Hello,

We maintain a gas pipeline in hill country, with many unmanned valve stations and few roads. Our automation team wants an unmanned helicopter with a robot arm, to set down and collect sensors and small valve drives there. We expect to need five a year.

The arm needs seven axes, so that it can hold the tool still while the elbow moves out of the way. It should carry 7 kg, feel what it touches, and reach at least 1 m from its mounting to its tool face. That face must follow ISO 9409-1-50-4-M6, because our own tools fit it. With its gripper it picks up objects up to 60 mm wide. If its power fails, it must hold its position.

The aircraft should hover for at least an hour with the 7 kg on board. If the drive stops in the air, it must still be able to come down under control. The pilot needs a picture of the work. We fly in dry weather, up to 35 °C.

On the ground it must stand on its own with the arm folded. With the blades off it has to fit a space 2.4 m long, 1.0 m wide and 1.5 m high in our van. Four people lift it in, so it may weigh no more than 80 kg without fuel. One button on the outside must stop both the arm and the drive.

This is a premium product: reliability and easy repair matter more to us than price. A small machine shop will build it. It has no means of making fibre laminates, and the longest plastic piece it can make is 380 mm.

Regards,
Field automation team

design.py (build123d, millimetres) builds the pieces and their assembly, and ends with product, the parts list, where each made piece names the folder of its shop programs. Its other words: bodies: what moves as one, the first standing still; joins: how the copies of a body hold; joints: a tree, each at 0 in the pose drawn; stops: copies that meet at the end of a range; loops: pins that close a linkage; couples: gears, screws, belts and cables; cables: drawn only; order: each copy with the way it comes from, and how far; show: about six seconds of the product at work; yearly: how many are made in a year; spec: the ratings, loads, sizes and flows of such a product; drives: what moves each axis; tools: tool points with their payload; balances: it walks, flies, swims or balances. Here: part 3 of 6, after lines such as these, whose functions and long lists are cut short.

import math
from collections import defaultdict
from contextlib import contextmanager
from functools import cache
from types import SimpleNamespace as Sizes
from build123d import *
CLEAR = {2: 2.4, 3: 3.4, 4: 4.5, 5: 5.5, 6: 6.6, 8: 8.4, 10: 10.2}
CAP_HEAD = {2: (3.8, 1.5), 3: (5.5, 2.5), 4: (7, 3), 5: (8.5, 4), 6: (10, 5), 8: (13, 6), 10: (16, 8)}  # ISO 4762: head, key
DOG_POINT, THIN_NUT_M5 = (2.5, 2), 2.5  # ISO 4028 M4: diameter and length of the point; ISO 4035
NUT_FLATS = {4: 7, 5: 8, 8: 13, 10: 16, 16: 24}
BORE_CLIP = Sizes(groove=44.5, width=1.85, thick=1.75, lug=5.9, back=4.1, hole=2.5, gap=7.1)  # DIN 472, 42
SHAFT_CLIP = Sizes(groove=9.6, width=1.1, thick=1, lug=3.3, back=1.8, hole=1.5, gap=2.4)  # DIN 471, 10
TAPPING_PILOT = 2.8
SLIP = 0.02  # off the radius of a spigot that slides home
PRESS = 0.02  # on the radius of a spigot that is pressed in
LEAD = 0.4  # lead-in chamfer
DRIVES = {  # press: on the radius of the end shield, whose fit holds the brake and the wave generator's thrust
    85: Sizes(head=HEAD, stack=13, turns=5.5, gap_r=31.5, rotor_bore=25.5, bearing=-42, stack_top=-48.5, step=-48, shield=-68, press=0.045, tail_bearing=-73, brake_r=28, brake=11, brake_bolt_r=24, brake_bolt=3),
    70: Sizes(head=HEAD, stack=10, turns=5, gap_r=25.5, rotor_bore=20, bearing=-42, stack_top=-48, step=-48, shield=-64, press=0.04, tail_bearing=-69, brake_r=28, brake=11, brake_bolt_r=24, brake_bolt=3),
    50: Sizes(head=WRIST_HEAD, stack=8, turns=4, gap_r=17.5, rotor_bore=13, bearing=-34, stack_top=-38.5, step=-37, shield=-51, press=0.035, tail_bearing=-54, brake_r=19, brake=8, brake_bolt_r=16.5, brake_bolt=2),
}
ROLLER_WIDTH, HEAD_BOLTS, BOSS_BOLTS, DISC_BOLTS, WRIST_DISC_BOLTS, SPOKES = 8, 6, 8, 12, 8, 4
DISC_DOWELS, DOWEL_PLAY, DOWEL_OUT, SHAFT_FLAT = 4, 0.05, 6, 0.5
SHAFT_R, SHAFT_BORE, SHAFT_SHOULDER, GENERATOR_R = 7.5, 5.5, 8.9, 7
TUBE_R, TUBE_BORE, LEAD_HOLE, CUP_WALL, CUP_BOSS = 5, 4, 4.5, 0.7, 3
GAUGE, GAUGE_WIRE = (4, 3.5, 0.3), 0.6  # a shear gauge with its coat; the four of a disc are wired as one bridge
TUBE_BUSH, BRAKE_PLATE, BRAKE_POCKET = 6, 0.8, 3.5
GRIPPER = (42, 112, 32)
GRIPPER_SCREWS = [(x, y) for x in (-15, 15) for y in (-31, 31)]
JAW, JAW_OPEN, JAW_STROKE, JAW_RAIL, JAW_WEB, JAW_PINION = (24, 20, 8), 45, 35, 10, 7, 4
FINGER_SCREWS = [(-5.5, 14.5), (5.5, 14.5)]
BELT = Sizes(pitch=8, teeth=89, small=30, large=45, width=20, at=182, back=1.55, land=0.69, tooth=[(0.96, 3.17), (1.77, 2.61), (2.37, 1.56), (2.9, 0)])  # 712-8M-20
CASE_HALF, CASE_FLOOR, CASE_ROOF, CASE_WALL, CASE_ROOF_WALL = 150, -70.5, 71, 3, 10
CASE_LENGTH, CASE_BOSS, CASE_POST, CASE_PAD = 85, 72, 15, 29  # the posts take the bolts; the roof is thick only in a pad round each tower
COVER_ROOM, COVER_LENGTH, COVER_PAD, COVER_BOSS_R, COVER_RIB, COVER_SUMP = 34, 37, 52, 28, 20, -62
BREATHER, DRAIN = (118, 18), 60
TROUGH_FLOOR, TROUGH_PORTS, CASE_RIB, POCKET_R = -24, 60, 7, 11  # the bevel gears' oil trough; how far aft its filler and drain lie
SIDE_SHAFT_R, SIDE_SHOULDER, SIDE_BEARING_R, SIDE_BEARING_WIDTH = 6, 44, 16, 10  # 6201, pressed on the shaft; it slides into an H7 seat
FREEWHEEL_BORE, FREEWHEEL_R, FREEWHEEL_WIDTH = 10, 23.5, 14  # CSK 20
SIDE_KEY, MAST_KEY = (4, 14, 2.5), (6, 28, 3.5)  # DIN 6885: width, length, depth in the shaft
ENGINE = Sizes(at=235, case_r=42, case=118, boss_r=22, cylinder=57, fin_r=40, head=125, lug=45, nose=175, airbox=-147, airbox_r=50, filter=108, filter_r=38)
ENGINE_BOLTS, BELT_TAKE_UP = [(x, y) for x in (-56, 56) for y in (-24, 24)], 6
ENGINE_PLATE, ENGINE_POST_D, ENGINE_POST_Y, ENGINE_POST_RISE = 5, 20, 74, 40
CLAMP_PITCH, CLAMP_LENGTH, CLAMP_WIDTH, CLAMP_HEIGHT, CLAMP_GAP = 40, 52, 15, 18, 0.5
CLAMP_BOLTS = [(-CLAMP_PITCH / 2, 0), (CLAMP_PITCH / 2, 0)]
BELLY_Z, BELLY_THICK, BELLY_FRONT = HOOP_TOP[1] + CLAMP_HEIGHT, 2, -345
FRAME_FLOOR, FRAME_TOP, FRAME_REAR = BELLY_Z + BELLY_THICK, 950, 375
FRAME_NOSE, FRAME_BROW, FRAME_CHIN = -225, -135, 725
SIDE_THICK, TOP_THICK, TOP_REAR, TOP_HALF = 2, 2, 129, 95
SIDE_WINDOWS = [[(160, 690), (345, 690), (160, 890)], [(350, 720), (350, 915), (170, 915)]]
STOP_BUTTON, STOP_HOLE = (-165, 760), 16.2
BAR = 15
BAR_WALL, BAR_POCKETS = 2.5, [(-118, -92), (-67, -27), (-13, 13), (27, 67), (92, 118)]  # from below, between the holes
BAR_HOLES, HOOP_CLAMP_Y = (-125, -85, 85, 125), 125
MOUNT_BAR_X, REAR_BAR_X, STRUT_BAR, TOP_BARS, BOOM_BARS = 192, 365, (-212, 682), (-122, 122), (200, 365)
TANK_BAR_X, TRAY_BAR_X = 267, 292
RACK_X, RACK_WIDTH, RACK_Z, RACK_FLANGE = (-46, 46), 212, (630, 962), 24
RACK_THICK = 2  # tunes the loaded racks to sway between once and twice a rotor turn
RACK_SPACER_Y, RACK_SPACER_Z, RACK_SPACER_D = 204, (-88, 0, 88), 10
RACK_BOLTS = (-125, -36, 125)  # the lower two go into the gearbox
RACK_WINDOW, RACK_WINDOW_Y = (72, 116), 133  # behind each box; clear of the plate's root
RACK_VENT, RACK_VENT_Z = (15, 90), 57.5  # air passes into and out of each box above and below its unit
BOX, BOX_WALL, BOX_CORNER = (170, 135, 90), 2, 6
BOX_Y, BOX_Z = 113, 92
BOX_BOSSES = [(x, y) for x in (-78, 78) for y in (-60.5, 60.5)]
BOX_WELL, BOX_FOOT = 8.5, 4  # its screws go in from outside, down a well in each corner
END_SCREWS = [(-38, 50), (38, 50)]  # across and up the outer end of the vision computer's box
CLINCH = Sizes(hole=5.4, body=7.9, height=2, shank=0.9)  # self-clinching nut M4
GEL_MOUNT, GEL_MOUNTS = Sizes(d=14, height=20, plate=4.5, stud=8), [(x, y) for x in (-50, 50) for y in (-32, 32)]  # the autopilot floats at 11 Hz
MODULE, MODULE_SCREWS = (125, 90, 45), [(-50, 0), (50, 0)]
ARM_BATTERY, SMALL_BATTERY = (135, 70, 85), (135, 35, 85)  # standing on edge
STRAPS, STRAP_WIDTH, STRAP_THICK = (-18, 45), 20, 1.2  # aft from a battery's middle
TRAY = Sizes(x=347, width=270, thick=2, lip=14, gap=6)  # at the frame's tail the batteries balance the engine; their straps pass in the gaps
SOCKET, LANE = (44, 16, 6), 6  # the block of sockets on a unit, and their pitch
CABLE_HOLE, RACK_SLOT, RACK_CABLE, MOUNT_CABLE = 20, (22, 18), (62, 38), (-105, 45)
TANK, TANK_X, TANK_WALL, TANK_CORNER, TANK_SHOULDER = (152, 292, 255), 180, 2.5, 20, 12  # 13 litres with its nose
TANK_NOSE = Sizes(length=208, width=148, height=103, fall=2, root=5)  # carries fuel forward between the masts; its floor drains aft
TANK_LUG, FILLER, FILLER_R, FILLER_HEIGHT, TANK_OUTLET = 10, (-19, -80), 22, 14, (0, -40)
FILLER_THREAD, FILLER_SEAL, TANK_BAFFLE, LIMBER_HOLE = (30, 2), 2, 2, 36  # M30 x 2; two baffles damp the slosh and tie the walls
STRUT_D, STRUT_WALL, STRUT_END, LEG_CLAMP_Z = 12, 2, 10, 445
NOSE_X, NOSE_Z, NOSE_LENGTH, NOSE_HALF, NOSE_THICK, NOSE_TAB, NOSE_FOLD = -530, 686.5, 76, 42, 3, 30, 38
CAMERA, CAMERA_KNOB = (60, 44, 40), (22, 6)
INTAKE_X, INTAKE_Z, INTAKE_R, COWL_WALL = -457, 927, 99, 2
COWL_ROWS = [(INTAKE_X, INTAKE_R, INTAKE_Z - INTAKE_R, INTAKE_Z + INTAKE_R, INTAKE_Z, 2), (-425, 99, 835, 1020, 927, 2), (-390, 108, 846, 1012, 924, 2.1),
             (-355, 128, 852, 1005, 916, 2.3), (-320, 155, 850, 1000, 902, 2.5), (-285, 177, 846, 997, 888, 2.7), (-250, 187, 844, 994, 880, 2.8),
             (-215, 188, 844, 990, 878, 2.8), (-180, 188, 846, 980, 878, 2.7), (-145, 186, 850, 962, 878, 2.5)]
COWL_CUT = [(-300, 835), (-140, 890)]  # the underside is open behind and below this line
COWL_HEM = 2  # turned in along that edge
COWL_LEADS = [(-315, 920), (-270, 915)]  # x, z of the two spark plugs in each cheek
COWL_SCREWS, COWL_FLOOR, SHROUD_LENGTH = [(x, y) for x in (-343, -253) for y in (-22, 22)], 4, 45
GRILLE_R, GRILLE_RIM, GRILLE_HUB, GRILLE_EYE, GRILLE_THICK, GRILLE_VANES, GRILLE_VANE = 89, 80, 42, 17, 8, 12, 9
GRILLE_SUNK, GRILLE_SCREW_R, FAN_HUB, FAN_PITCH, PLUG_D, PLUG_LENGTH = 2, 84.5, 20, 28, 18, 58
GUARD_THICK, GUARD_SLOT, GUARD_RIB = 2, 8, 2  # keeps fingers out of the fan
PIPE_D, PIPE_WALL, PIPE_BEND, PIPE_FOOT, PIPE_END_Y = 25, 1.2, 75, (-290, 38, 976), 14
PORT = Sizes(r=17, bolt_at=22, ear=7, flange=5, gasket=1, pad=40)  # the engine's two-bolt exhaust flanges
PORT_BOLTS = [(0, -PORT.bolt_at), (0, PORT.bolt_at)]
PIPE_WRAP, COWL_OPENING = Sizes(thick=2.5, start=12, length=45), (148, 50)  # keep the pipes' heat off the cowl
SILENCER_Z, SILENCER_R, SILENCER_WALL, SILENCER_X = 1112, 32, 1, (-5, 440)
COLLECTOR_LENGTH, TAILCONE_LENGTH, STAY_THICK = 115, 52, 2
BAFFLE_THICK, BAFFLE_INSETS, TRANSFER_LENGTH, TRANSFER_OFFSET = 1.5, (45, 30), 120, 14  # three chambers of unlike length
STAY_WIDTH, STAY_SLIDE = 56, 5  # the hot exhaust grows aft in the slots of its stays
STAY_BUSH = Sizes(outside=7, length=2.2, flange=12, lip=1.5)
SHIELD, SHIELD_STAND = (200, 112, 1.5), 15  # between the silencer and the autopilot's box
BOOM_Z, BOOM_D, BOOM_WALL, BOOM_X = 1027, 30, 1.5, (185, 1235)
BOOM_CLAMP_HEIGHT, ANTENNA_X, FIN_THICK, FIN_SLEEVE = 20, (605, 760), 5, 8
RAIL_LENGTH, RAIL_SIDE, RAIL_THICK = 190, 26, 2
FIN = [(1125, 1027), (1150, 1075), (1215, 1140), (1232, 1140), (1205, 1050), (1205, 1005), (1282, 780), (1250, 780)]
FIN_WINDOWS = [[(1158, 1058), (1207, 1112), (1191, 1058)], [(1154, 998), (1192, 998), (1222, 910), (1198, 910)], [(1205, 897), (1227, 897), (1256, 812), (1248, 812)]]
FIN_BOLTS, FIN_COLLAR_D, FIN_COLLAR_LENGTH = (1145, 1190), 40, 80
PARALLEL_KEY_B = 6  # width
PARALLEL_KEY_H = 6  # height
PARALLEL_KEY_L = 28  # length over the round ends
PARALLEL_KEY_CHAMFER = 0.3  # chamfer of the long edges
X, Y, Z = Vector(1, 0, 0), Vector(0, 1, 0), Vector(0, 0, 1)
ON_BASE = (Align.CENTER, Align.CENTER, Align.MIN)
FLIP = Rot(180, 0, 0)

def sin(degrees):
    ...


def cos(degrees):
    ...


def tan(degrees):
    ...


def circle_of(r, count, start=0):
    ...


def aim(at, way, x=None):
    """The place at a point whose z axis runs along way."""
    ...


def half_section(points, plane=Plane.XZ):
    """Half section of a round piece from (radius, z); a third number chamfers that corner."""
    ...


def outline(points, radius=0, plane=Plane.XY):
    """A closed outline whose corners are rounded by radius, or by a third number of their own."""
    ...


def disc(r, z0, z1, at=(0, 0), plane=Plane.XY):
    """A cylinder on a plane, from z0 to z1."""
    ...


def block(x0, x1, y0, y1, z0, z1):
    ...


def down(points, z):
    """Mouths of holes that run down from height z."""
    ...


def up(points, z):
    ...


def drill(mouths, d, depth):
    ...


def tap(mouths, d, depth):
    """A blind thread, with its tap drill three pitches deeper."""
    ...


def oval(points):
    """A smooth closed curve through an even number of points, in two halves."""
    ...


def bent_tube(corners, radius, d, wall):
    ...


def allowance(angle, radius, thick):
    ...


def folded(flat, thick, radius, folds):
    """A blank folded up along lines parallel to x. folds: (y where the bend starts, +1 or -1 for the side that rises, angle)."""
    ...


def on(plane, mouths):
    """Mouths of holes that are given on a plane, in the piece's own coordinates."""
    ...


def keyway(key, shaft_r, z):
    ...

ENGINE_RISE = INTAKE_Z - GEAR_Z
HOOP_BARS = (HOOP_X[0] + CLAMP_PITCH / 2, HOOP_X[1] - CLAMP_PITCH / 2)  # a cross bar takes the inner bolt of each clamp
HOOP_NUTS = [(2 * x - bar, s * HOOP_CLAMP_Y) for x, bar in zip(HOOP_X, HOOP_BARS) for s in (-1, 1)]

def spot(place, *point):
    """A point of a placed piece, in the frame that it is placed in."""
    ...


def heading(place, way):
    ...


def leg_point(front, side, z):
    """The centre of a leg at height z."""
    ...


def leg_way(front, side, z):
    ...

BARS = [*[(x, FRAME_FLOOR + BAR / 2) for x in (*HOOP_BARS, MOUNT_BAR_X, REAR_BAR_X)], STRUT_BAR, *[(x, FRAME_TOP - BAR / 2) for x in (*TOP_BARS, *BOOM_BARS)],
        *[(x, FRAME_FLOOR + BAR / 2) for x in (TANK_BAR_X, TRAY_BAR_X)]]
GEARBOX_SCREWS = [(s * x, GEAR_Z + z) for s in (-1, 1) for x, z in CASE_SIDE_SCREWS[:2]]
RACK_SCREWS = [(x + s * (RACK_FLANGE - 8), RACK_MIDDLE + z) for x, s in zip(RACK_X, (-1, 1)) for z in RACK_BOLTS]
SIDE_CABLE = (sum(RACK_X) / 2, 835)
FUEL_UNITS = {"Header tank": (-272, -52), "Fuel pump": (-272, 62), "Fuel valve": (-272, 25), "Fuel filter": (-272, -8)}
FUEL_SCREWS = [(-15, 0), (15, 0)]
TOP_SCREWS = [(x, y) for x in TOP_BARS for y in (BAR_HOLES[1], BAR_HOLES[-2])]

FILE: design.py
def make_cross_bar():
    with BuildPart() as bar:
        with BuildSketch(Plane.XZ):
            Rectangle(BAR, BAR)
        extrude(amount=CASE_HALF, both=True)
        with BuildSketch(Plane.XY.offset(-BAR / 2)):
            for start, end in BAR_POCKETS:
                with Locations((0, (start + end) / 2)):
                    RectangleRounded(BAR - 2 * BAR_WALL, end - start, 3.5)
        extrude(amount=BAR - BAR_WALL, mode=Mode.SUBTRACT)
        tap([((0, s * CASE_HALF, 0), -Y * s) for s in (-1, 1)], 5, 11)
        drill(down([(0, y) for y in BAR_HOLES], BAR / 2), 5, BAR)
        drill(down([(0, y) for y, _ in CLAMP_BOLTS], BAR / 2), CLEAR[5], BAR)
        drill([((BAR / 2, s * ENGINE_POST_Y, 0), -X) for s in (-1, 1)], CLEAR[6], BAR)
    return bar.part


def make_side_plate():
    """Drawn flat: its y is the height above the floor."""
    tower_notch = [(26, FRAME_TOP), (16, FRAME_TOP - 20, 8), (-16, FRAME_TOP - 20, 8), (-26, FRAME_TOP)]
    with BuildPart() as plate:
        with BuildSketch():
            add(outline([(FRAME_NOSE, FRAME_FLOOR), (FRAME_REAR, FRAME_FLOOR), (FRAME_REAR, FRAME_TOP), *tower_notch, (FRAME_BROW, FRAME_TOP),
                         (FRAME_BROW, 800, 20), (-190, 785, 10), (-190, FRAME_CHIN, 10), (FRAME_NOSE, FRAME_CHIN - 10)], 3))
            with Locations(BARS + GEARBOX_SCREWS + RACK_SCREWS):
                Circle(CLEAR[5] / 2, mode=Mode.SUBTRACT)
            with Locations(SIDE_CABLE):
                RectangleRounded(60, 40, 15, mode=Mode.SUBTRACT)
            with Locations(STOP_BUTTON):
                Circle(STOP_HOLE / 2, mode=Mode.SUBTRACT)
            add([outline(corners, 12) for corners in SIDE_WINDOWS], mode=Mode.SUBTRACT)
        extrude(amount=SIDE_THICK)
    return plate.part


def make_belly_plate():
    with BuildPart() as plate:
        with BuildSketch():
            add(outline([(BELLY_FRONT, -115), (FRAME_NOSE, -CASE_HALF), (FRAME_REAR, -CASE_HALF), (FRAME_REAR, CASE_HALF), (FRAME_NOSE, CASE_HALF), (BELLY_FRONT, 115)], 5))
            with Locations([(x, y) for x, _ in BARS[:4] for y in BAR_HOLES] + HOOP_NUTS):
                Circle(CLEAR[5] / 2, mode=Mode.SUBTRACT)
            with Locations((-CASE_LENGTH - COVER_ROOM / 2, -DRAIN), (TROUGH_PORTS, 0)):
                Circle(10, mode=Mode.SUBTRACT)  # for the oil drains
            with Locations([(x + u, y + v) for x, y in FUEL_UNITS.values() for u, v in FUEL_SCREWS]):
                Circle(CLEAR[4] / 2, mode=Mode.SUBTRACT)
        extrude(amount=BELLY_THICK)
    return plate.part


def make_top_deck():
    """Narrow enough to pass between the towers."""
    with BuildPart() as plate:
        with BuildSketch():
            RectangleRounded(2 * TOP_REAR, 2 * TOP_HALF, 5)
            with Locations(TOP_SCREWS):
                Circle(CLEAR[5] / 2, mode=Mode.SUBTRACT)
            with Locations(BOX_BOSSES):
                Circle(CLINCH.hole / 2, mode=Mode.SUBTRACT)
            with Locations(GEL_MOUNTS):
                Circle(CLEAR[4] / 2, mode=Mode.SUBTRACT)
            Circle(CABLE_HOLE, mode=Mode.SUBTRACT)
        extrude(amount=TOP_THICK)
    return plate.part


def rack_plate_blank():
    """x is up the aircraft, y out from the side plate; the boxes stand on +z."""
    start = 2 * RACK_THICK
    flange = lambda height: start - allowance(90, RACK_THICK, RACK_THICK) - (height - start)
    bays = [(s * BOX_Z, BOX_Y) for s in (-1, 1)]
    half = (RACK_Z[1] - RACK_Z[0]) / 2
    with BuildSketch() as blank:
        add(outline([(-half, flange(RACK_FLANGE)), (half, flange(RACK_FLANGE)), (half, RACK_WIDTH), (-half, RACK_WIDTH)], 4))
        with Locations([(s * z, flange(RACK_FLANGE - 8)) for z in RACK_BOLTS[:2] for s in (-1, 1)] + [(z, RACK_SPACER_Y) for z in RACK_SPACER_Z]):
            Circle(CLEAR[5] / 2, mode=Mode.SUBTRACT)
        with Locations([(x + v, y + u) for x, y in bays for u, v in BOX_BOSSES]):
            Circle(CLINCH.hole / 2, mode=Mode.SUBTRACT)
        with Locations([(s * RACK_CABLE[1], RACK_CABLE[0]) for s in (-1, 1)]):
            SlotCenterToCenter(*RACK_SLOT, rotation=90, mode=Mode.SUBTRACT)
        with Locations([(x, RACK_WINDOW_Y) for x, _ in bays]):
            RectangleRounded(*RACK_WINDOW, 10, mode=Mode.SUBTRACT)
        with Locations([(x + s * RACK_VENT_Z, RACK_WINDOW_Y) for x, _ in bays for s in (-1, 1)]):
            RectangleRounded(*RACK_VENT, 5, mode=Mode.SUBTRACT)
    return blank.sketch, RACK_THICK, RACK_THICK, [(start, -1, 90)]


def make_rack_plate():
    with BuildPart() as plate:
        add(folded(*rack_plate_blank()))
    return plate.part


def post(d, length, thread):
    with BuildPart() as rod:
        revolve(half_section([(0, 0), (d / 2, 0, LEAD), (d / 2, length, LEAD), (0, length)]), Axis.Z)
        tap(up([(0, 0)], 0) + down([(0, 0)], length), thread, 2 * thread + 2)
    return rod.part


def make_rack_spacer():
    return post(RACK_SPACER_D, RACK_X[1] - RACK_X[0], 5)

def make_equipment_box():
    """Open toward the plate that it stands on."""
    length, width, height = BOX
    with BuildPart() as box:
        with BuildSketch():
            RectangleRounded(length, width, BOX_CORNER)
        extrude(amount=height)
        fillet(box.edges().group_by(Axis.Z)[-1], 3)
        with BuildSketch():
            RectangleRounded(length - 2 * BOX_WALL, width - 2 * BOX_WALL, BOX_CORNER - BOX_WALL)
        extrude(amount=height - BOX_WALL, mode=Mode.SUBTRACT)
        with BuildSketch():
            with Locations(BOX_BOSSES):
                RectangleRounded(11.5, 11.5, 4)
        extrude(amount=height - BOX_WALL)
        drill(up(BOX_BOSSES, 0), CLEAR[4], BOX_FOOT)
        drill(up(BOX_BOSSES, BOX_FOOT), BOX_WELL, height)
        drill(down(MODULE_SCREWS, height), CLEAR[4], BOX_WALL)
    return box.part


def end_screws(x):
    return [((-x, y, z), X) for y, z in END_SCREWS]


MODULE_PLACE = Pos(0, 0, BOX[2] - BOX_WALL) * FLIP
END_THREADS = on(Plane(MODULE_PLACE.inverse()), end_screws(MODULE[0] / 2))


def make_computer_box():
    """Two more screws hold the computer to bosses in its outer end."""
    mouths, reach = end_screws(BOX[0] / 2), (BOX[0] - MODULE[0]) / 2
    with BuildPart() as box:
        add(make_equipment_box())
        add([disc(4.5, 0, reach, plane=Plane(at, z_dir=way)) for at, way in mouths])
        drill(mouths, CLEAR[4], reach)
    return box.part


BATTERIES = [("Arm battery", ARM_BATTERY), ("Avionics battery", SMALL_BATTERY), ("Engine battery", SMALL_BATTERY), ("Arm battery", ARM_BATTERY)]  # from left to right
TRAY_HALF_SLOTS = [SMALL_BATTERY[1] + TRAY.gap, SMALL_BATTERY[1] + ARM_BATTERY[1] + 2 * TRAY.gap]
TRAY_SLOTS = [*(-y for y in TRAY_HALF_SLOTS[::-1]), 0, *TRAY_HALF_SLOTS]
BATTERY_Y = [(left + right) / 2 for left, right in zip(TRAY_SLOTS, TRAY_SLOTS[1:])]
TRAY_SCREWS = [(y, x - TRAY.x) for x in (TRAY_BAR_X, REAR_BAR_X) for y in BAR_HOLES[::3]]


def battery_tray_blank():
    """x is across the aircraft, y aft; a lip at each end stops the batteries."""
    floor = ARM_BATTERY[0] / 2
    with BuildSketch() as blank:
        RectangleRounded(TRAY.width, 2 * (floor + allowance(90, TRAY.thick, TRAY.thick) + TRAY.lip), 4)
        with Locations(TRAY_SCREWS):
            Circle(CLEAR[5] / 2, mode=Mode.SUBTRACT)
        with Locations([(x, y) for x in TRAY_SLOTS for y in STRAPS]):
            RectangleRounded(TRAY.gap + 0.5, STRAP_WIDTH + 4, 2, mode=Mode.SUBTRACT)
    return blank.sketch, TRAY.thick, TRAY.thick, [(s * floor, s, 90) for s in (-1, 1)]


def make_battery_tray():
    with BuildPart() as tray:
        add(folded(*battery_tray_blank()))
    return tray.part


TANK_LUGS = [(x - TANK_X, y) for x in (HOOP_BARS[1], TANK_BAR_X) for y in (BAR_HOLES[1], BAR_HOLES[-2])]


def tank_body(wall=0):
    """The tank stands close behind the gearbox, and its nose reaches over it."""
    length, width, height = (size - 2 * wall for size in TANK)
    front, top, chin, half = -length / 2, height + wall, TANK[2] - TANK_NOSE.height + wall, TANK_NOSE.width / 2 - wall
    tip = front - TANK_NOSE.length
    at_root = lambda edge: all(abs(v.X - front) < 1e-4 and abs(v.Y) < half + 1e-4 for v in edge.vertices())
    with BuildPart() as body:
        with Locations((0, 0, wall)):
            Box(length, width, height, align=ON_BASE)
        extrude(outline([(tip, chin + TANK_NOSE.length * tan(TANK_NOSE.fall)), (front, chin), (front, top), (tip, top)], plane=Plane.XZ), half, both=True)
        fillet([edge for edge in body.edges() if not at_root(edge) and edge.center().Z < top - 1], TANK_CORNER - wall)
        fillet(body.edges().filter_by(at_root), TANK_NOSE.root + wall)
        fillet(body.faces().sort_by(Axis.Z)[-1].edges(), TANK_SHOULDER - wall)
    return body.part


def make_fuel_tank():
    length, _, height = TANK
    tip, chin = -length / 2 - TANK_NOSE.length, height - TANK_NOSE.height
    levels = (TANK_WALL, chin / 2, chin + TANK_CORNER / 2, height - TANK_WALL)
    baffles = ((Plane.XZ, (tip + LIMBER_HOLE, -length, -length / 4, length / 4)), (Plane.YZ.offset(-length / 2 - TANK_CORNER), (-TANK_NOSE.width / 4, TANK_NOSE.width / 4)))
    with BuildPart() as room:
        add(tank_body(TANK_WALL))
        for plane, stations in baffles:
            with BuildSketch(plane):
                Rectangle(-2 * tip, height, align=(Align.CENTER, Align.MIN))
                with Locations([(u, z) for u in stations for z in levels]):
                    Circle(LIMBER_HOLE / 2, mode=Mode.SUBTRACT)
            extrude(amount=TANK_BAFFLE / 2, both=True, mode=Mode.SUBTRACT)
    with BuildPart() as tank:
        add(tank_body())
        with BuildSketch():
            for x, y in TANK_LUGS:
                SlotCenterPoint((x * 0.85, y), (x, y), 15)
        extrude(amount=TANK_LUG)
        add([disc(FILLER_R, height - 1, height + FILLER_HEIGHT, FILLER), disc(5, height - 1, height + 10, TANK_OUTLET)])
        add(room.part, mode=Mode.SUBTRACT)
        add(disc(4, TANK_WALL + 4, height, TANK_OUTLET))  # pick-up pipe
        drill(down([FILLER], height + FILLER_HEIGHT), FILLER_THREAD[0] - FILLER_THREAD[1], FILLER_HEIGHT + 5)  # tapped for the cap
        drill(down([TANK_OUTLET], height + 10), 4.5, height + 5)
        drill(up(TANK_LUGS, 0), CLEAR[5], TANK_LUG)
    return tank.part


# ================================================================ camera mount
NOSE_PLACE = Pos(NOSE_X, 0, NOSE_Z + NOSE_THICK) * FLIP  # its tabs fold down
NOSE_BOLT = (NOSE_LENGTH / 2 - 10, 28)
CAMERA_SCREWS = [(-26, -14), (-26, 14)]


def nose_bracket_blank():
    tab = NOSE_HALF + allowance(NOSE_FOLD, NOSE_THICK + 1, NOSE_THICK)
    with BuildSketch() as blank:
        RectangleRounded(NOSE_LENGTH, 2 * (tab + NOSE_TAB), 8)
        with Locations([(NOSE_BOLT[0], s * y) for s in (-1, 1) for y in (NOSE_BOLT[1], tab + NOSE_TAB - 10)]):
            Circle(CLEAR[5] / 2, mode=Mode.SUBTRACT)
        with Locations(CAMERA_SCREWS):
            Circle(CLEAR[4] / 2, mode=Mode.SUBTRACT)
    return blank.sketch, NOSE_THICK, NOSE_THICK + 1, [(s * NOSE_HALF, s, NOSE_FOLD) for s in (-1, 1)]


def make_nose_bracket():
    with BuildPart() as bracket:
        add(folded(*nose_bracket_blank()))
    return bracket.part


def upper_strut_ends(side):
    z = STRUT_BAR[1] + BAR / 2 + STRUT_D / 2
    return Vector(STRUT_BAR[0], side * BAR_HOLES[-1], z), Vector(NOSE_X + NOSE_BOLT[0], side * NOSE_BOLT[1], z)


def lower_strut_layout(side):
    """The strut lies under a tab of the nose bracket and on a clamp round the leg: its two ends, their bolts' directions, and the clamp's place."""
    radius = NOSE_THICK + 1
    tab = NOSE_PLACE * Pos(0, -side * NOSE_HALF, NOSE_THICK + radius) * Rot(-side * NOSE_FOLD, 0, 0)
    front, front_bolt = spot(tab, NOSE_BOLT[0], -side * (NOSE_TAB - 10), STRUT_D / 2 - radius), heading(tab, Z)
    z, leg = LEG_CLAMP_Z, leg_way(True, side, LEG_CLAMP_Z)
    rear = leg_point(True, side, z)
    for _ in range(30):  # slides and turns the clamp until the strut lies flat on both
        bolt = leg.cross(front - rear).normalized() * -side
        clamp = aim(leg_point(True, side, z), bolt, leg.cross(bolt) * side)
        rear = spot(clamp, CLAMP_PITCH / 2, 0, CLAMP_HEIGHT + STRUT_D / 2)
        z -= (rear - front).dot(front_bolt) / leg.dot(front_bolt) * leg.Z
    return rear, front, bolt, front_bolt, clamp


def strut(length, far_bolt):
    """Lies along x; the first bolt is at the origin, along z."""
    with BuildPart() as tube:
        with BuildSketch(Plane.YZ.offset(-STRUT_END)):
            Circle(STRUT_D / 2)
            Circle(STRUT_D / 2 - STRUT_WALL, mode=Mode.SUBTRACT)
        extrude(amount=round(length) + 2 * STRUT_END)
        drill([(-Z * STRUT_D, Z), (X * length - far_bolt * STRUT_D, far_bolt)], 5.2, 2 * STRUT_D)
    return tube.part


def make_upper_strut():
    rear, front = upper_strut_ends(1)
    return strut((front - rear).length, Z)


def lower_strut(side):
    rear, front, bolt, front_bolt, _ = lower_strut_layout(side)
    return strut((front - rear).length, heading(aim(rear, bolt, front - rear).inverse(), front_bolt))


def make_left_strut():
    return lower_strut(-1)


def make_right_strut():
    return lower_strut(1)


# ================================================================ cowl, exhaust and tail
@cache
def cowl_body(wall=0):
    sections = []
    for k, (x, half, bottom, top, widest, power) in enumerate(COWL_ROWS):
        before, after = COWL_ROWS[max(k - 1, 0)], COWL_ROWS[min(k + 1, len(COWL_ROWS) - 1)]
        flare = math.hypot(1, (after[1] - before[1]) / (after[0] - before[0]))
        full = lambda t: math.copysign(abs(t) ** (2 / power), t) if abs(t) > 1e-9 else 0
        points = [Vector(x, (half - wall * flare) * full(u), widest + ((top - widest if v > 0 else widest - bottom) - wall) * full(v)) for u, v in circle_of(1, 22, -90)]
        sections.append(oval(points))
    return Solid.make_loft(sections)


INTAKE = Plane((INTAKE_X, 0, INTAKE_Z), x_dir=Y, z_dir=X)


def make_cowl():
    lugs, seat = INTAKE_Z + ENGINE.lug, GRILLE_SUNK + GRILLE_THICK + GUARD_THICK
    (x0, z0), (x1, z1) = COWL_CUT
    hem = Plane((x0, 0, z0), x_dir=Y, z_dir=(z0 - z1, 0, x1 - x0)).offset(COWL_WALL)
    mouth = section(cowl_body(COWL_WALL + COWL_HEM), hem)
    with BuildPart() as room:
        add(cowl_body(COWL_WALL))
        split(bisect_by=INTAKE.offset(seat + 10), keep=Keep.TOP)
        split(bisect_by=hem, keep=Keep.TOP)
        add([disc(8, lugs, 1050, at) for at in COWL_SCREWS] + [disc(GRILLE_RIM + COWL_WALL, 0, SHROUD_LENGTH, plane=INTAKE)], mode=Mode.SUBTRACT)
    with BuildPart() as cowl:
        add(cowl_body())
        add(room.part, mode=Mode.SUBTRACT)
        extrude(outline([(x0, z0), (x1, z1), (x1, z0 - 20), (x0, z0 - 20)], plane=Plane.XZ), 250, both=True, mode=Mode.SUBTRACT)
        extrude(mouth, 2 * COWL_WALL, dir=-hem.z_dir, mode=Mode.SUBTRACT)
        drill(on(INTAKE, up([(0, 0)], 0)), 2 * GRILLE_R + 0.6, seat)
        drill(on(INTAKE, up([(0, 0)], 0)), 2 * GRILLE_RIM, SHROUD_LENGTH + 1)
        drill(on(INTAKE, up(circle_of(GRILLE_SCREW_R, 4), 0)), TAPPING_PILOT, seat + 11)
        with BuildSketch(Plane((PIPE_FOOT[0], 0, lugs))):
            SlotOverall(*COWL_OPENING, rotation=90)
        extrude(amount=50, mode=Mode.SUBTRACT)
        drill([((x, s * 200, z), -Y * s) for x, z in COWL_LEADS for s in (-1, 1)], PLUG_D + 3, 70)
        drill(up(COWL_SCREWS, lugs), CLEAR[5], COWL_FLOOR)
        drill(up(COWL_SCREWS, lugs + COWL_FLOOR), 11, 50)
    return cowl.part


def make_grille():
    with BuildSketch() as windows:
        Circle(GRILLE_RIM)
        Circle(GRILLE_HUB, mode=Mode.SUBTRACT)
        with PolarLocations(GRILLE_RIM / 2, GRILLE_VANES):
            Rectangle(GRILLE_RIM + 2, GRILLE_VANE, mode=Mode.SUBTRACT)
        fillet(windows.vertices(), 3.5)
    with BuildPart() as grille:
        revolve(half_section([(GRILLE_HUB - 8, 0), (GRILLE_R, 0, 1), (GRILLE_R, GRILLE_THICK), (GRILLE_EYE, GRILLE_THICK), (GRILLE_EYE, GRILLE_THICK - 3), (GRILLE_HUB - 11, GRILLE_THICK - 3)]), Axis.Z)
        extrude(windows.sketch, GRILLE_THICK, mode=Mode.SUBTRACT)
        drill(up(circle_of(GRILLE_SCREW_R, 4), 0), 4, GRILLE_THICK)
    return grille.part


def make_fan_guard():
    """Its spokes lie behind the grille's vanes"""
    with BuildPart() as guard:
        with BuildSketch():
            Circle(GRILLE_R)
            for r in range(GRILLE_HUB + GUARD_SLOT // 2, GRILLE_RIM, GUARD_SLOT + GUARD_RIB):
                spoke = math.degrees((GUARD_SLOT / 2 + GUARD_RIB) / r)
                for start in range(0, 360, 720 // GRILLE_VANES):
                    SlotArc(Edge.make_circle(r, start_angle=start + spoke, end_angle=start + 720 / GRILLE_VANES - spoke), GUARD_SLOT, mode=Mode.SUBTRACT)
            with Locations(circle_of(GRILLE_SCREW_R, 4)):
                Circle(2, mode=Mode.SUBTRACT)
        extrude(amount=GUARD_THICK)
    return guard.part


COLLECTOR_X = SILENCER_X[0] - COLLECTOR_LENGTH
PIPE_RUN = Vector(COLLECTOR_X - PIPE_FOOT[0], PIPE_END_Y - PIPE_FOOT[1])
PIPE_PATH = [(0, 0, 0), (0, 0, SILENCER_Z - PIPE_FOOT[2]), (round(PIPE_RUN.length) + 6, 0, SILENCER_Z - PIPE_FOOT[2])]


def make_exhaust_pipe():
    return bent_tube(PIPE_PATH, PIPE_BEND, PIPE_D, PIPE_WALL)


def port_outline():
    """An exhaust flange: a round middle and an ear for each bolt, joined by tangents."""
    lean = math.degrees(math.asin((PORT.r - PORT.ear) / PORT.bolt_at))
    wide, long = PORT.r / cos(lean), PORT.r / sin(lean)
    return outline([(wide, 0, PORT.r), (0, long, PORT.ear), (-wide, 0, PORT.r), (0, -long, PORT.ear)])


def port_plate(bore, thick):
    with BuildPart() as plate:
        extrude(port_outline(), thick)
        drill(up([(0, 0)], 0), bore, thick)
        drill(up(PORT_BOLTS, 0), CLEAR[5], thick)
    return plate.part


def make_exhaust_flange():
    return port_plate(PIPE_D + 0.2, PORT.flange)


def make_collector():
    """Takes both pipes in its front wall, at z = 0."""
    r, lip, end = SILENCER_R, SILENCER_R - SILENCER_WALL - 0.1, COLLECTOR_LENGTH
    with BuildPart() as can:
        revolve(half_section([(0, 0), (r - 1.5, 0, 1), (r - 1.5, end - 12), (r, end - 10), (r, end), (lip, end), (lip, end + 5, LEAD), (r - 3, end + 5), (r - 3, 2), (0, 2)]), Axis.Z)
        for s in (-1, 1):
            way = Vector(s * PIPE_RUN.Y, 0, PIPE_RUN.X).normalized()
            drill([(X * s * PIPE_END_Y - way * 5, way)], PIPE_D + 0.4, 10)
    return can.part


def make_silencer():
    with BuildPart() as shell:
        with BuildSketch():
            Circle(SILENCER_R)
            Circle(SILENCER_R - SILENCER_WALL, mode=Mode.SUBTRACT)
        extrude(amount=SILENCER_X[1] - SILENCER_X[0])
    return shell.part


def make_baffle():
    with BuildPart() as baffle:
        with BuildSketch():
            Circle(SILENCER_R - SILENCER_WALL - 0.1)
            with Locations((0, TRANSFER_OFFSET)):
                Circle(PIPE_D / 2 + 0.1, mode=Mode.SUBTRACT)
        extrude(amount=BAFFLE_THICK)
    return baffle.part


def make_transfer_tube():
    with BuildPart() as tube:
        with BuildSketch():
            Circle(PIPE_D / 2)
            Circle(PIPE_D / 2 - PIPE_WALL, mode=Mode.SUBTRACT)
        extrude(amount=TRANSFER_LENGTH)
    return tube.part


def make_heat_shield():
    """Left bright, with air on both sides."""
    with BuildPart() as shield:
        with BuildSketch():
            RectangleRounded(*SHIELD[:2], 12)
            with Locations(MODULE_SCREWS):
                Circle(CLEAR[4] / 2, mode=Mode.SUBTRACT)
        extrude(amount=SHIELD[2])
    return shield.part


def make_tail_cone():
    r, lip, end = SILENCER_R, SILENCER_R - SILENCER_WALL - 0.1, TAILCONE_LENGTH
    with BuildPart() as cone:
        revolve(half_section([(r - 3, -5), (lip, -5, LEAD), (lip, 0), (r, 0), (r, 14), (14, 36), (14, end), (12.5, end), (12.5, 35), (r - 3, 14)]), Axis.Z)
    return cone.part


def silencer_stay_blank():
    """The foot lies on the boom clamp; the web rises to cradle the silencer."""
    start, axis = 12, SILENCER_Z - BOOM_Z - BOOM_CLAMP_HEIGHT
    centre = start + allowance(90, STAY_THICK, STAY_THICK) + axis - 2 * STAY_THICK
    with BuildSketch() as blank:
        add(outline([(-STAY_WIDTH / 2, -8), (STAY_WIDTH / 2, -8), (STAY_WIDTH / 2, centre - 24), (-STAY_WIDTH / 2, centre - 24)], 2))
        with Locations((0, centre)):
            Circle(SILENCER_R, mode=Mode.SUBTRACT)
        with Locations([(x, STAY_SLIDE / 2) for x, _ in CLAMP_BOLTS]):
            SlotCenterToCenter(STAY_SLIDE, STAY_BUSH.outside + 0.3, rotation=90, mode=Mode.SUBTRACT)
    return blank.sketch, STAY_THICK, STAY_THICK, [(start, 1, 90)]


def make_silencer_stay():
    with BuildPart() as stay:
        add(folded(*silencer_stay_blank()))
    return stay.part


def make_boom():
    with BuildPart() as boom:
        with BuildSketch(Plane.YZ.offset(BOOM_X[0])):
            Circle(BOOM_D / 2)
            Circle(BOOM_D / 2 - BOOM_WALL, mode=Mode.SUBTRACT)
        extrude(amount=BOOM_X[1] - BOOM_X[0])
        drill([((x, -BOOM_D, 0), Y) for x in FIN_BOLTS], FIN_SLEEVE + 0.1, 2 * BOOM_D)
    return boom.part


def make_fin_collar():
    bore, r, half = BOOM_D / 2 + 0.05, FIN_COLLAR_D / 2, FIN_COLLAR_LENGTH / 2
    with BuildPart() as collar:
        revolve(half_section([(bore, -half, LEAD), (r, -half, 3), (r, half, 3), (bore, half, LEAD)]), Axis.Z)
        drill([((0, -r - 1, x - sum(FIN_BOLTS) / 2), Y) for x in FIN_BOLTS], FIN_SLEEVE + 0.1, 2 * r + 2)
    return collar.part


def make_fin():
    with BuildPart() as fin:
        with BuildSketch():
            add(outline(FIN, 4))
            add([outline(window, 2.5) for window in FIN_WINDOWS], mode=Mode.SUBTRACT)
            with Locations([(x, BOOM_Z) for x in FIN_BOLTS]):
                Circle(CLEAR[5] / 2, mode=Mode.SUBTRACT)
        extrude(amount=FIN_THICK)
    return fin.part


ANTENNA_MIDDLE = sum(ANTENNA_X) / 2
ANTENNA_SCREWS = [(ANTENNA_MIDDLE + x, 0) for x in (0, 40)]


def antenna_rail_blank():
    """A channel with pierced sides, laid over two boom clamps."""
    half = CLAMP_LENGTH / 2 + 2
    side = half + allowance(90, RAIL_THICK, RAIL_THICK)
    with BuildSketch() as blank:
        with Locations((ANTENNA_MIDDLE, 0)):
            RectangleRounded(RAIL_LENGTH, 2 * (side + RAIL_SIDE), 5)
            with GridLocations(RAIL_LENGTH / 5, 2 * side + RAIL_SIDE + 3, 5, 2):
                SlotOverall(26, 13, mode=Mode.SUBTRACT)
        with Locations([(x, s * CLAMP_PITCH / 2) for x in ANTENNA_X for s in (-1, 1)]):
            Circle(CLEAR[5] / 2, mode=Mode.SUBTRACT)
        with Locations(ANTENNA_SCREWS):
            Circle(CLEAR[4] / 2, mode=Mode.SUBTRACT)
    return blank.sketch, RAIL_THICK, RAIL_THICK, [(s * half, s, 90) for s in (-1, 1)]


def make_antenna_rail():
    with BuildPart() as rail:
        add(folded(*antenna_rail_blank()))
    return rail.part


# ================================================================ bought parts
def hexagon(flats, z):
    with BuildSketch(Plane.XY.offset(z)) as sketch:
        RegularPolygon(flats / 2, 6, major_radius=False)
    return sketch.sketch


def make_cap_screw(d, length):
    head, key = CAP_HEAD[d]
    with BuildPart() as screw:
        revolve(half_section([(0, -length), (d / 2, -length, 0.12 * d), (d / 2, 0), (head / 2, 0), (head / 2, d, 0.09 * d), (0, d)]), Axis.Z)
        extrude(hexagon(key, d), -0.55 * d, mode=Mode.SUBTRACT)
    return screw.part


def make_button_screw(d, length):
    with BuildPart() as screw:
        revolve(half_section([(0, -length), (d / 2, -length, 0.12 * d), (d / 2, 0), (0.95 * d, 0), (0.95 * d, 0.08 * d), (0.86 * d, 0.22 * d), (0.38 * d, 0.55 * d), (0, 0.55 * d)]), Axis.Z)
        extrude(hexagon(0.6 * d, 0.55 * d), -0.35 * d, mode=Mode.SUBTRACT)
    return screw.part


def make_countersunk_screw(d, length):
    with BuildPart() as screw:
        revolve(half_section([(0, -length), (d / 2, -length, 0.1 * d), (d / 2, -0.62 * d), (1.12 * d, 0), (0, 0)]), Axis.Z)
        extrude(hexagon(2 * d / 3, 0), -0.4 * d, mode=Mode.SUBTRACT)
    return screw.part


def make_tapping_screw(d, length):
    with BuildPart() as screw:
        revolve(half_section([(0, -length), (0.1 * d, -length), (d / 2, 0.8 * d - length), (d / 2, 0), (0.94 * d, 0), (0.94 * d, 0.83 * d, 0.3 * d), (0, 0.83 * d)]), Axis.Z)
    return screw.part


def make_stud(d, length):
    with BuildPart() as stud:
        revolve(half_section([(0, -length), (d / 2, -length, 0.12 * d), (d / 2, 0), (0, 0)]), Axis.Z)
    return stud.part


def make_dog_screw(d, length):
    """ISO 4028; the shoulder behind its point is at z = 0."""
    r, point = DOG_POINT[0] / 2 - SLIP, DOG_POINT[1]
    with BuildPart() as screw:
        revolve(half_section([(0, -point), (r, -point), (r, 0), (d / 2, 0, 0.1 * d), (d / 2, length - point), (0, length - point)]), Axis.Z)
        extrude(hexagon(d / 2, length - point), -0.6 * d, mode=Mode.SUBTRACT)
    return screw.part


def make_nut(d, height, collar=0):
    with BuildPart() as nut:
        extrude(hexagon(NUT_FLATS[d], 0), height)
        if collar:
            add(disc(0.44 * NUT_FLATS[d], height, collar))
        drill(up([(0, 0)], 0), d, 20)
    return nut.part


def make_mast_nut():
    """GUK M17 x 1, with its nylon insert."""
    with BuildPart() as nut:
        revolve(half_section([(8.5, 0), (14, 0, 1), (14, 6), (12, 6), (12, 8.7, 1), (8.5, 8.7)]), Axis.Z)
        with PolarLocations(14, 4):
            Box(3.6, 4, 12, mode=Mode.SUBTRACT)
    return nut.part


def make_ring(bore, outside, width, z=0):
    """A bearing ring, washer, spacer, seal, bush or pin, by its diameters."""
    edge = min(0.3, width / 5, (outside - bore) / 8)
    inside = [(bore / 2, z + width, edge), (bore / 2, z, edge)] if bore else [(0, z + width), (0, z)]
    with BuildPart() as ring:
        revolve(half_section([(outside / 2, z, edge), (outside / 2, z + width, edge), *inside]), Axis.Z)
    return ring.part


def make_race(bore, outside, width, inner, share=0.32):
    """One ring of a bearing."""
    split_at = bore + share * (outside - bore)
    return make_ring(bore, split_at, width) if inner else make_ring(split_at + 0.1, outside, width)


def make_flanged_bush(bore, outside, length, flange, lip):
    """Its flange lies on z = 0."""
    with BuildPart() as bush:
        revolve(half_section([(bore / 2, -length), (outside / 2, -length, 0.2), (outside / 2, 0), (flange / 2, 0), (flange / 2, lip), (bore / 2, lip, 0.2)]), Axis.Z)
    return bush.part


def make_bore_circlip():
    c, r = BORE_CLIP, BORE_CLIP.groove / 2
    eye_r, across = r - c.lug + c.hole, c.gap / 2 + c.hole
    eyes = [(s * across, -math.sqrt(eye_r ** 2 - across ** 2)) for s in (-1, 1)]
    with BuildPart() as ring:
        with BuildSketch():
            Circle(r)
            with Locations((0, -0.2 * c.back)):
                Circle(r - 0.8 * c.back, mode=Mode.SUBTRACT)
            Rectangle(c.gap + 1, r, align=(Align.CENTER, Align.MAX), mode=Mode.SUBTRACT)
            with Locations(eyes):
                Circle(c.hole)
                Circle(c.hole / 2, mode=Mode.SUBTRACT)
        extrude(amount=c.thick)
    return ring.part


def make_shaft_circlip():
    c, r = SHAFT_CLIP, SHAFT_CLIP.groove / 2
    eye_r, across = r + c.lug - c.hole, c.gap / 2 + c.hole
    eyes = [(s * across, -math.sqrt(eye_r ** 2 - across ** 2)) for s in (-1, 1)]
    with BuildPart() as ring:
        with BuildSketch():
            with Locations((0, 0.2 * c.back)):
                Circle(r + 0.8 * c.back)
            Circle(r, mode=Mode.SUBTRACT)
            Rectangle(c.gap + 1, 2 * r, align=(Align.CENTER, Align.MAX), mode=Mode.SUBTRACT)
            with Locations(eyes):
                Circle(c.hole)
                Circle(c.hole / 2, mode=Mode.SUBTRACT)
        extrude(amount=c.thick)
    return ring.part


def make_key(width, length):
    with BuildPart() as key:
        with BuildSketch(Plane((0, 0, 0), x_dir=Z, z_dir=X)):
            SlotOverall(length, width)
        extrude(amount=width)
    return key.part


def make_parallel_key_key():
    with BuildPart() as key:
        with BuildSketch():
            SlotOverall(PARALLEL_KEY_L, PARALLEL_KEY_B)
        extrude(amount=PARALLEL_KEY_H)
        chamfer(key.faces().sort_by(Axis.Z)[0].edges() + key.faces().sort_by(Axis.Z)[-1].edges(), PARALLEL_KEY_CHAMFER)
    return key.part


def make_circular_spline(h):
    with BuildPart() as ring:
        add(make_ring(2 * h.cup_r + 0.1, 2 * h.spline_r, h.spline_top - h.spline_seat, h.spline_seat))
        drill(down(circle_of(h.spline_bolt_r, h.spline_bolts, 15), h.spline_top), CLEAR[h.bolt], 10)
    return ring.part


def make_flexspline(h):
    top, bore = h.cup_top, h.boss_r / 2
    with BuildPart() as cup:
        revolve(half_section([(bore, top), (h.boss_r, top), (h.boss_r, top - 0.8), (h.cup_r, top - 0.8, LEAD), (h.cup_r, h.spline_seat), (h.cup_r - CUP_WALL, h.spline_seat),
                              (h.cup_r - CUP_WALL, top - 1.4), (h.boss_r, top - 1.4), (h.boss_r, top - CUP_BOSS), (bore, top - CUP_BOSS)]), Axis.Z)
        drill(down(circle_of(h.boss_bolt_r, BOSS_BOLTS), top), CLEAR[h.bolt + 1], CUP_BOSS)
    return cup.part


def ring_with_flat(r, outside, width, z):
    """Its bore fits a motor shaft's flat."""
    with BuildPart() as ring:
        add(make_ring(2 * (r + SLIP), outside, width, z))
        add(block(r - SHAFT_FLAT + SLIP, r + 1, -3, 3, z, z + width))
    return ring.part


def make_wave_generator(h):
    return ring_with_flat(GENERATOR_R, 2 * (h.cup_r - CUP_WALL) - 0.1, h.spline_top - h.spline_seat - 1, h.spline_seat)


def make_stator(size):
    d, r = DRIVES[size], size / 2
    top, end = d.stack_top, d.stack_top - d.stack
    with BuildPart() as stator:
        revolve(half_section([(d.gap_r, top), (d.gap_r + 1.3, top), (d.gap_r + 1.3, top + d.turns, 1.2), (r - 2, top + d.turns, 1.2), (r - 2, top), (r - 0.03, top, 0.2),
                              (r - 0.03, end), (r - 2, end), (r - 2, end - d.turns, 1.2), (d.gap_r + 1.3, end - d.turns, 1.2), (d.gap_r + 1.3, end), (d.gap_r, end)]), Axis.Z)
    return stator.part


def make_magnet_rotor(size):
    d = DRIVES[size]
    return make_ring(2 * d.rotor_bore, 2 * d.gap_r - 1.2, d.stack + 4, d.stack_top - d.stack - 2)


def make_brake(size):
    """Its face is at z = 0; the disc floats on the shaft's flat, between the armature and the brake's own friction plate."""
    d = DRIVES[size]
    with BuildPart() as brake:
        revolve(half_section([(SHAFT_R + 1, -d.brake), (d.brake_r, -d.brake, LEAD), (d.brake_r, 0), (SHAFT_R + 1, 0), (SHAFT_R + 1, -BRAKE_PLATE),
                              (d.brake_bolt_r - 2.5, -BRAKE_PLATE), (d.brake_bolt_r - 2.5, -BRAKE_POCKET), (SHAFT_R + 1, -BRAKE_POCKET)]), Axis.Z)
        drill(down(circle_of(d.brake_bolt_r, 3, 90), 0), CLEAR[d.brake_bolt], d.brake)
    return brake.part


def make_brake_disc(size):
    return ring_with_flat(SHAFT_R, 2 * DRIVES[size].brake_bolt_r - 5.6, BRAKE_POCKET - BRAKE_PLATE - 0.2, 0.1 - BRAKE_POCKET)


def make_gauge():
    with BuildPart() as gauge:
        Box(*GAUGE, align=ON_BASE)
    return gauge.part


def make_unit(size, screws, d, corner=4):
    """A boxed unit with tapped holes in its underside."""
    with BuildPart() as unit:
        with BuildSketch():
            RectangleRounded(*size[:2], corner)
        extrude(amount=size[2])
        drill(up(screws, 0), d, 9)
    return unit.part


def make_module():
    with BuildPart() as module:
        add(make_unit(MODULE, MODULE_SCREWS, 4))
        with Locations((0, 0, MODULE[2])):
            Box(*SOCKET, align=ON_BASE)
    return module.part


def make_vision_computer():
    with BuildPart() as module:
        add(make_module())
        drill(END_THREADS, 4, 9)
    return module.part


def make_autopilot():
    with BuildPart() as module:
        add(make_unit(MODULE, GEL_MOUNTS, 4))
        with Locations(FLIP):
            Box(*SOCKET, align=ON_BASE)
    return module.part


def make_gel_mount_stud():
    m = GEL_MOUNT
    with BuildPart() as stud:
        revolve(half_section([(0, m.height - 1), (m.d / 2, m.height - 1), (m.d / 2, m.height), (2, m.height), (2, m.height + m.stud, 0.5), (0, m.height + m.stud)]), Axis.Z)
    return stud.part


def make_battery(size):
    with BuildPart() as battery:
        with BuildSketch():
            RectangleRounded(*size[:2], 4)
        extrude(amount=size[2])
        with Locations(aim((size[0] / 2, 0, size[2] / 2), X, Z)):
            Box(SOCKET[0] / 2, *SOCKET[1:], align=ON_BASE)
    return battery.part


def make_strap(size):
    """Closed round a battery and the plate under it."""
    with BuildPart() as strap:
        with BuildSketch(Plane.YZ):
            with Locations((0, (size[2] - TRAY.thick) / 2)):
                RectangleRounded(size[1] + 2 * STRAP_THICK, size[2] + TRAY.thick + 2 * STRAP_THICK, STRAP_THICK)
                Rectangle(size[1], size[2] + TRAY.thick, mode=Mode.SUBTRACT)
        extrude(amount=STRAP_WIDTH / 2, both=True)
    return strap.part


def make_can(d, length):
    """A round unit that lies along x on a foot with two M4 holes."""
    with BuildPart() as can:
        with Locations((0, 0, d / 2 + 10)):
            Cylinder(d / 2, length, rotation=(0, 90, 0))
        fillet(can.edges().filter_by(GeomType.CIRCLE), d / 6)
        add(make_unit((44, d / 2, 10 + d / 4), FUEL_SCREWS, 4))
    return can.part


def make_camera():
    with BuildPart() as camera:
        add(make_unit(CAMERA, [(CAMERA[0] / 2 - 8, y) for _, y in CAMERA_SCREWS], 4))
        add([disc(15, -42, 0, (-10, 0)), disc(17, -50, -22, (-10, 0)), disc(4, CAMERA[2], CAMERA[2] + 45, (-5, 0))])  # lens, hood and aerial
    return camera.part


def make_camera_knob():
    with BuildPart() as knob:
        add(disc(CAMERA_KNOB[0] / 2, 0, CAMERA_KNOB[1], (0, CAMERA[2] / 2), Plane.XZ.offset(CAMERA[1] / 2)))
        fillet(knob.edges().sort_by(Axis.Y)[0], 1.5)
    return knob.part


def make_antenna():
    with BuildPart() as puck:
        Cylinder(36, 14, align=ON_BASE)
        fillet(puck.edges().group_by(Axis.Z)[-1], 9)
        drill(up([(-20, 0), (20, 0)], 0), 4, 9)
    return puck.part


def make_arm_socket():
    """With its keyed plug screwed on."""
    with BuildPart() as socket:
        revolve(half_section([(0, -14), (8, -14, 1), (8, 0), (10, 0), (10, 3), (8, 3), (8, 6), (9.5, 6), (9.5, 18, 1), (6, 20), (5, 28), (0, 28)]), Axis.Z)
    return socket.part


def make_plug(d, wall):
    """A plug in a tube's end, which lies below z = 0; its four ribs are drawn squeezed, as they lie in the bore"""
    bore, sleeve = d / 2 - wall + SLIP, d / 2 - wall - 1.5
    ribs = [p for z in (-11.5, -8.5, -5.5, -2.5) for p in ((sleeve, z - 0.5), (bore, z), (bore, z + 0.9), (sleeve, z + 0.9))]
    with BuildPart() as plug:
        revolve(half_section([(0, 0), (sleeve - 2, 0), (sleeve - 2, -13), (sleeve, -13), *ribs, (sleeve, 0), (d / 2, 0), (d / 2, 4, 1.5), (0, 4)]), Axis.Z)
    return plug.part


def make_filler_cap():
    r = FILLER_THREAD[0] / 2
    with BuildPart() as cap:
        revolve(half_section([(0, 5), (r - 3, 5), (r - 3, -FILLER_HEIGHT), (r, -FILLER_HEIGHT, 1), (r, 0), (FILLER_R, 0), (FILLER_R, 9, 1.5), (0, 9)]), Axis.Z)
        drill(up(circle_of(FILLER_R + 1.5, 12), 0), 6, 9)  # flutes
    return cap.part


def make_grommet(d, panel, length=0):
    """Lines a round hole, or a slot that is longer by length, with a lip on each side of the panel."""
    with BuildPart() as grommet:
        for width, z, amount, mode in ((d, 0, -panel, Mode.ADD), (d + 4, 0, 1.5, Mode.ADD), (d + 4, -panel, -1.5, Mode.ADD), (d - 4, 1.5, -panel - 3, Mode.SUBTRACT)):
            with BuildSketch(Plane.XY.offset(z)):
                SlotCenterToCenter(length, width) if length else Circle(width / 2)
            extrude(amount=amount, mode=mode)
    return grommet.part

def make_bush(d, length):
    """Lines a hole that leads pass; its lip lies on z = 0."""
    r = d / 2 - SLIP
    with BuildPart() as bush:
        revolve(half_section([(r - 0.5, -length), (r, -length), (r, 0), (r + 0.5, 0), (r + 0.5, 0.5), (r - 0.5, 0.5)]), Axis.Z)
    return bush.part


def make_fan_wheel():
    with BuildPart() as wheel:
        add(make_ring(2 * (SIDE_SHAFT_R + SLIP), 62, FAN_HUB))
        for k in range(7):
            with Locations(Rot(0, 0, 360 * k / 7) * Pos(52, 0, FAN_HUB / 2) * Rot(FAN_PITCH, 0, 0)):
                Box(50, 26, 1.5)
        add(block(0, SIDE_SHAFT_R + 1.8, -SIDE_KEY[0] / 2, SIDE_KEY[0] / 2, 0, FAN_HUB), mode=Mode.SUBTRACT)
    return wheel.part


def make_gripper_body():
    with BuildPart() as body:
        with BuildSketch():
            RectangleRounded(*GRIPPER[:2], 4)
        extrude(amount=GRIPPER[2])
        add(block(-JAW_RAIL - 0.05, JAW_RAIL + 0.05, -80, 80, GRIPPER[2] - 10.05, GRIPPER[2] - 3.95), mode=Mode.SUBTRACT)
        add(block(-JAW_WEB - 0.05, JAW_WEB + 0.05, -80, 80, GRIPPER[2] - 14.5, GRIPPER[2]), mode=Mode.SUBTRACT)
        drill(down([(0, 0)], GRIPPER[2]), 4.1, GRIPPER[2] - 5)
        drill(up(GRIPPER_SCREWS, 0), CLEAR[4], GRIPPER[2])
        drill(down(GRIPPER_SCREWS, GRIPPER[2]), 7.6, GRIPPER[2] - 22)
    return body.part


def make_gripper_jaw():
    """Its top is at z = 0, its gripping edge at y = 0."""
    with BuildPart() as jaw:
        add([block(-JAW[0] / 2, JAW[0] / 2, 0, JAW[1], -JAW[2] + 0.1, 0), block(-JAW_WEB, JAW_WEB, -9, JAW[1], -JAW[2] - 5, -1), block(-JAW_RAIL, JAW_RAIL, -9, JAW[1], -JAW[2] - 10, -JAW[2] - 4)])
        add([block(JAW_PINION, JAW_WEB, -9, JAW[1], -JAW[2] - 14, -JAW[2] - 9), block(JAW_PINION, JAW_WEB, -JAW_OPEN - 8, JAW[1], -JAW[2] - 14, -JAW[2] - 10.5)])  # its rack
        drill(down(FINGER_SCREWS, 0), 4, 7)
    return jaw.part


def make_gripper_pinion():
    with BuildPart() as pinion:
        add([disc(2, 5.1, GRIPPER[2] - 11), disc(JAW_PINION - 0.05, GRIPPER[2] - 14.4, GRIPPER[2] - 10.5)])
    return pinion.part


def on_engine(x, y, z):
    """A point of the aircraft in the engine's coordinates: z runs forward from its flange, y up from the crankshaft."""
    return Vector(-y, z - INTAKE_Z, -x - ENGINE.at)


PLUG_HOLES = [(on_engine(x, s * ENGINE.head, z), X * s) for s in (-1, 1) for x, z in COWL_LEADS]
PORTS = [Plane(on_engine(PIPE_FOOT[0], s * PIPE_FOOT[1], PIPE_FOOT[2] - PORT.gasket), x_dir=Z, z_dir=Y) for s in (-1, 1)]
PORT_THREADS = [mouth for port in PORTS for mouth in on(port, down(PORT_BOLTS, 0))]
COWL_LUGS = [(on_engine(x, y, INTAKE_Z + ENGINE.lug), -Y) for x, y in COWL_SCREWS]


def make_engine():
    """A flat twin."""
    e = ENGINE
    with BuildPart() as engine:
        revolve(half_section([(0, -8), (e.boss_r, -8, 1), (e.boss_r, 0), (e.case_r, 0), (e.case_r, e.case, 3), (e.boss_r, e.case), (e.boss_r, e.case + 4), (40, e.case + 4, 2),
                              (40, e.nose - 15, 6), (14, e.nose - 15), (14, e.nose - 4), (0, e.nose - 4)]), Axis.Z)  # crankcase and starter-generator
        with BuildSketch():
            RectangleRounded(*(2 * v + 18 for v in ENGINE_BOLTS[-1]), 9)
        extrude(amount=10)
        fins = [p for x in range(60, e.head - 6, 6) for p in ((30, x), (e.fin_r, x), (e.fin_r, x + 2), (30, x + 2))]
        for s, port in zip((-1, 1), PORTS):
            bore = Plane((0, 0, e.cylinder), z_dir=X * s)
            revolve(bore * half_section([(0, 0), (30, 0), *fins, (30, e.head - 5), (e.fin_r, e.head - 5), (e.fin_r, e.head, 3), (0, e.head)]), Axis(bore.origin, bore.z_dir))
            extrude(port * port_outline(), PORT.pad, dir=-Y)
            add(disc(PIPE_D / 2 - PIPE_WALL, -15, 0, plane=port), mode=Mode.SUBTRACT)
        add([disc(7, 0, 25, plane=Plane(at, z_dir=way)) for at, way in COWL_LUGS])
        revolve(Pos(0, e.airbox) * half_section([(0, 4), (e.airbox_r, 4, 8), (e.airbox_r, e.filter, 10), (0, e.filter)]), Axis((0, e.airbox, 0), Z))
        add([block(-22, 22, e.airbox, -20, 5, 27), block(-e.airbox_r - 16, e.airbox_r + 16, e.airbox - 15, e.airbox + 15, 30, 72)])  # throttle body; ignition coils
        drill(up([(0, 0)], -8), 2 * SIDE_SHAFT_R + 6.1, e.nose + 8)
        drill(up(ENGINE_BOLTS, 0), 6, 10)
        drill(COWL_LUGS, 5, 10)
        drill(PORT_THREADS, 5, 12)
        drill(PLUG_HOLES, 10, 10)
    return engine.part


def make_air_filter():
    start, r = ENGINE.filter, ENGINE.filter_r
    with BuildPart() as can:
        revolve(half_section([(0, start), (r, start), (r, start + 48, 6), (16, start + 50), (16, start + 58, 3), (0, start + 58)]), Axis.Z)
    return can.part


def make_spark_plug():
    """With its cap on."""
    with BuildPart() as plug:
        revolve(half_section([(0, -9), (5, -9, 0.6), (5, 0), (7, 0), (7, 12), (PLUG_D / 2, 12, 1), (PLUG_D / 2, PLUG_LENGTH, 4), (0, PLUG_LENGTH)]), Axis.Z)
        extrude(hexagon(14.2, 4), 6)
    return plug.part


def belt_tooth(play=0):
    """(along the belt, outside its pitch line) round one tooth."""
    half = [(u + play, -BELT.land - depth - play * (depth > 0)) for u, depth in BELT.tooth]
    return [(-u, h) for u, h in half[::-1]] + half


def pulley_teeth(teeth, z):
    """The outline of a pulley at height z, with a land on +x."""
    r = teeth * BELT.pitch / math.tau
    corners = [(r + h - SLIP, ((k + 0.5) * BELT.pitch + u) / r) for k in range(teeth) for u, h in belt_tooth(0.15)]
    return Face(Wire.make_polygon([(radius * math.cos(a), radius * math.sin(a), z) for radius, a in corners]))


def make_belt():
    """The large pulley is at the origin, the small one on +x."""
    large, small = (teeth * BELT.pitch / math.tau for teeth in (BELT.large, BELT.small))
    leave = math.acos((large - small) / ENGINE_RISE)
    wrap, run = large * (math.pi - leave), ENGINE_RISE * math.sin(leave)
    half = wrap + run + small * leave

    def point(s, h):
        """s runs round the loop from behind the large pulley."""
        s = (s + half) % (2 * half) - half
        way, s = math.copysign(1, s), abs(s)
        share = min(max((s - wrap) / run, 0), 1)
        a, r = math.pi - s / large if s < wrap else min(leave, (half - s) / small), large + (small - large) * share + h
        return Vector(ENGINE_RISE * share + r * math.cos(a), way * r * math.sin(a))

    a, b, c, d, e, f = (point(s, BELT.back) for s in (-wrap, 0, wrap, wrap + run, half, -wrap - run))
    back = Wire([Edge.make_three_point_arc(a, b, c), Edge.make_line(c, d), Edge.make_three_point_arc(d, e, f), Edge.make_line(f, a)])
    with BuildPart() as belt:
        extrude(Face(back, [Wire.make_polygon([point(2 * half * k / BELT.teeth + u, h) for k in range(BELT.teeth) for u, h in belt_tooth()])]), BELT.width / 2, both=True)
    return belt.part


def make_large_pulley():
    with BuildPart() as pulley:
        extrude(pulley_teeth(BELT.large, -FREEWHEEL_WIDTH), 2 * FREEWHEEL_WIDTH, dir=Z)
        drill(down([(0, 0)], FREEWHEEL_WIDTH), 2 * (FREEWHEEL_R - PRESS), 2 * FREEWHEEL_WIDTH)
        drill(down(circle_of(40, 9), FREEWHEEL_WIDTH), 20, 2 * FREEWHEEL_WIDTH)
    return pulley.part


def make_crankshaft():
    """The centrifugal clutch and its pulley are drawn engaged, as one with the shaft"""
    face, flange, nose, r = BELT.width + 2, BELT.small * BELT.pitch / math.tau + 3, ENGINE.nose, SIDE_SHAFT_R
    rear = BELT.at - ENGINE.at - face / 2
    with BuildPart() as shaft:
        revolve(half_section([(0, rear - 1.5), (flange, rear - 1.5), (flange, rear), (30, rear), (30, rear + face), (flange, rear + face), (flange, -9, 2), (r + 3, -9), (r + 3, nose),
                              (r, nose), (r, nose + FAN_HUB - 1), (5, nose + FAN_HUB - 1), (5, nose + FAN_HUB + 13, 1), (0, nose + FAN_HUB + 13)]), Axis.Z)
        extrude(pulley_teeth(BELT.small, rear), face, dir=Z)
        extrude(keyway(SIDE_KEY, r, nose + FAN_HUB / 2), 5, mode=Mode.SUBTRACT)
    return shaft.part
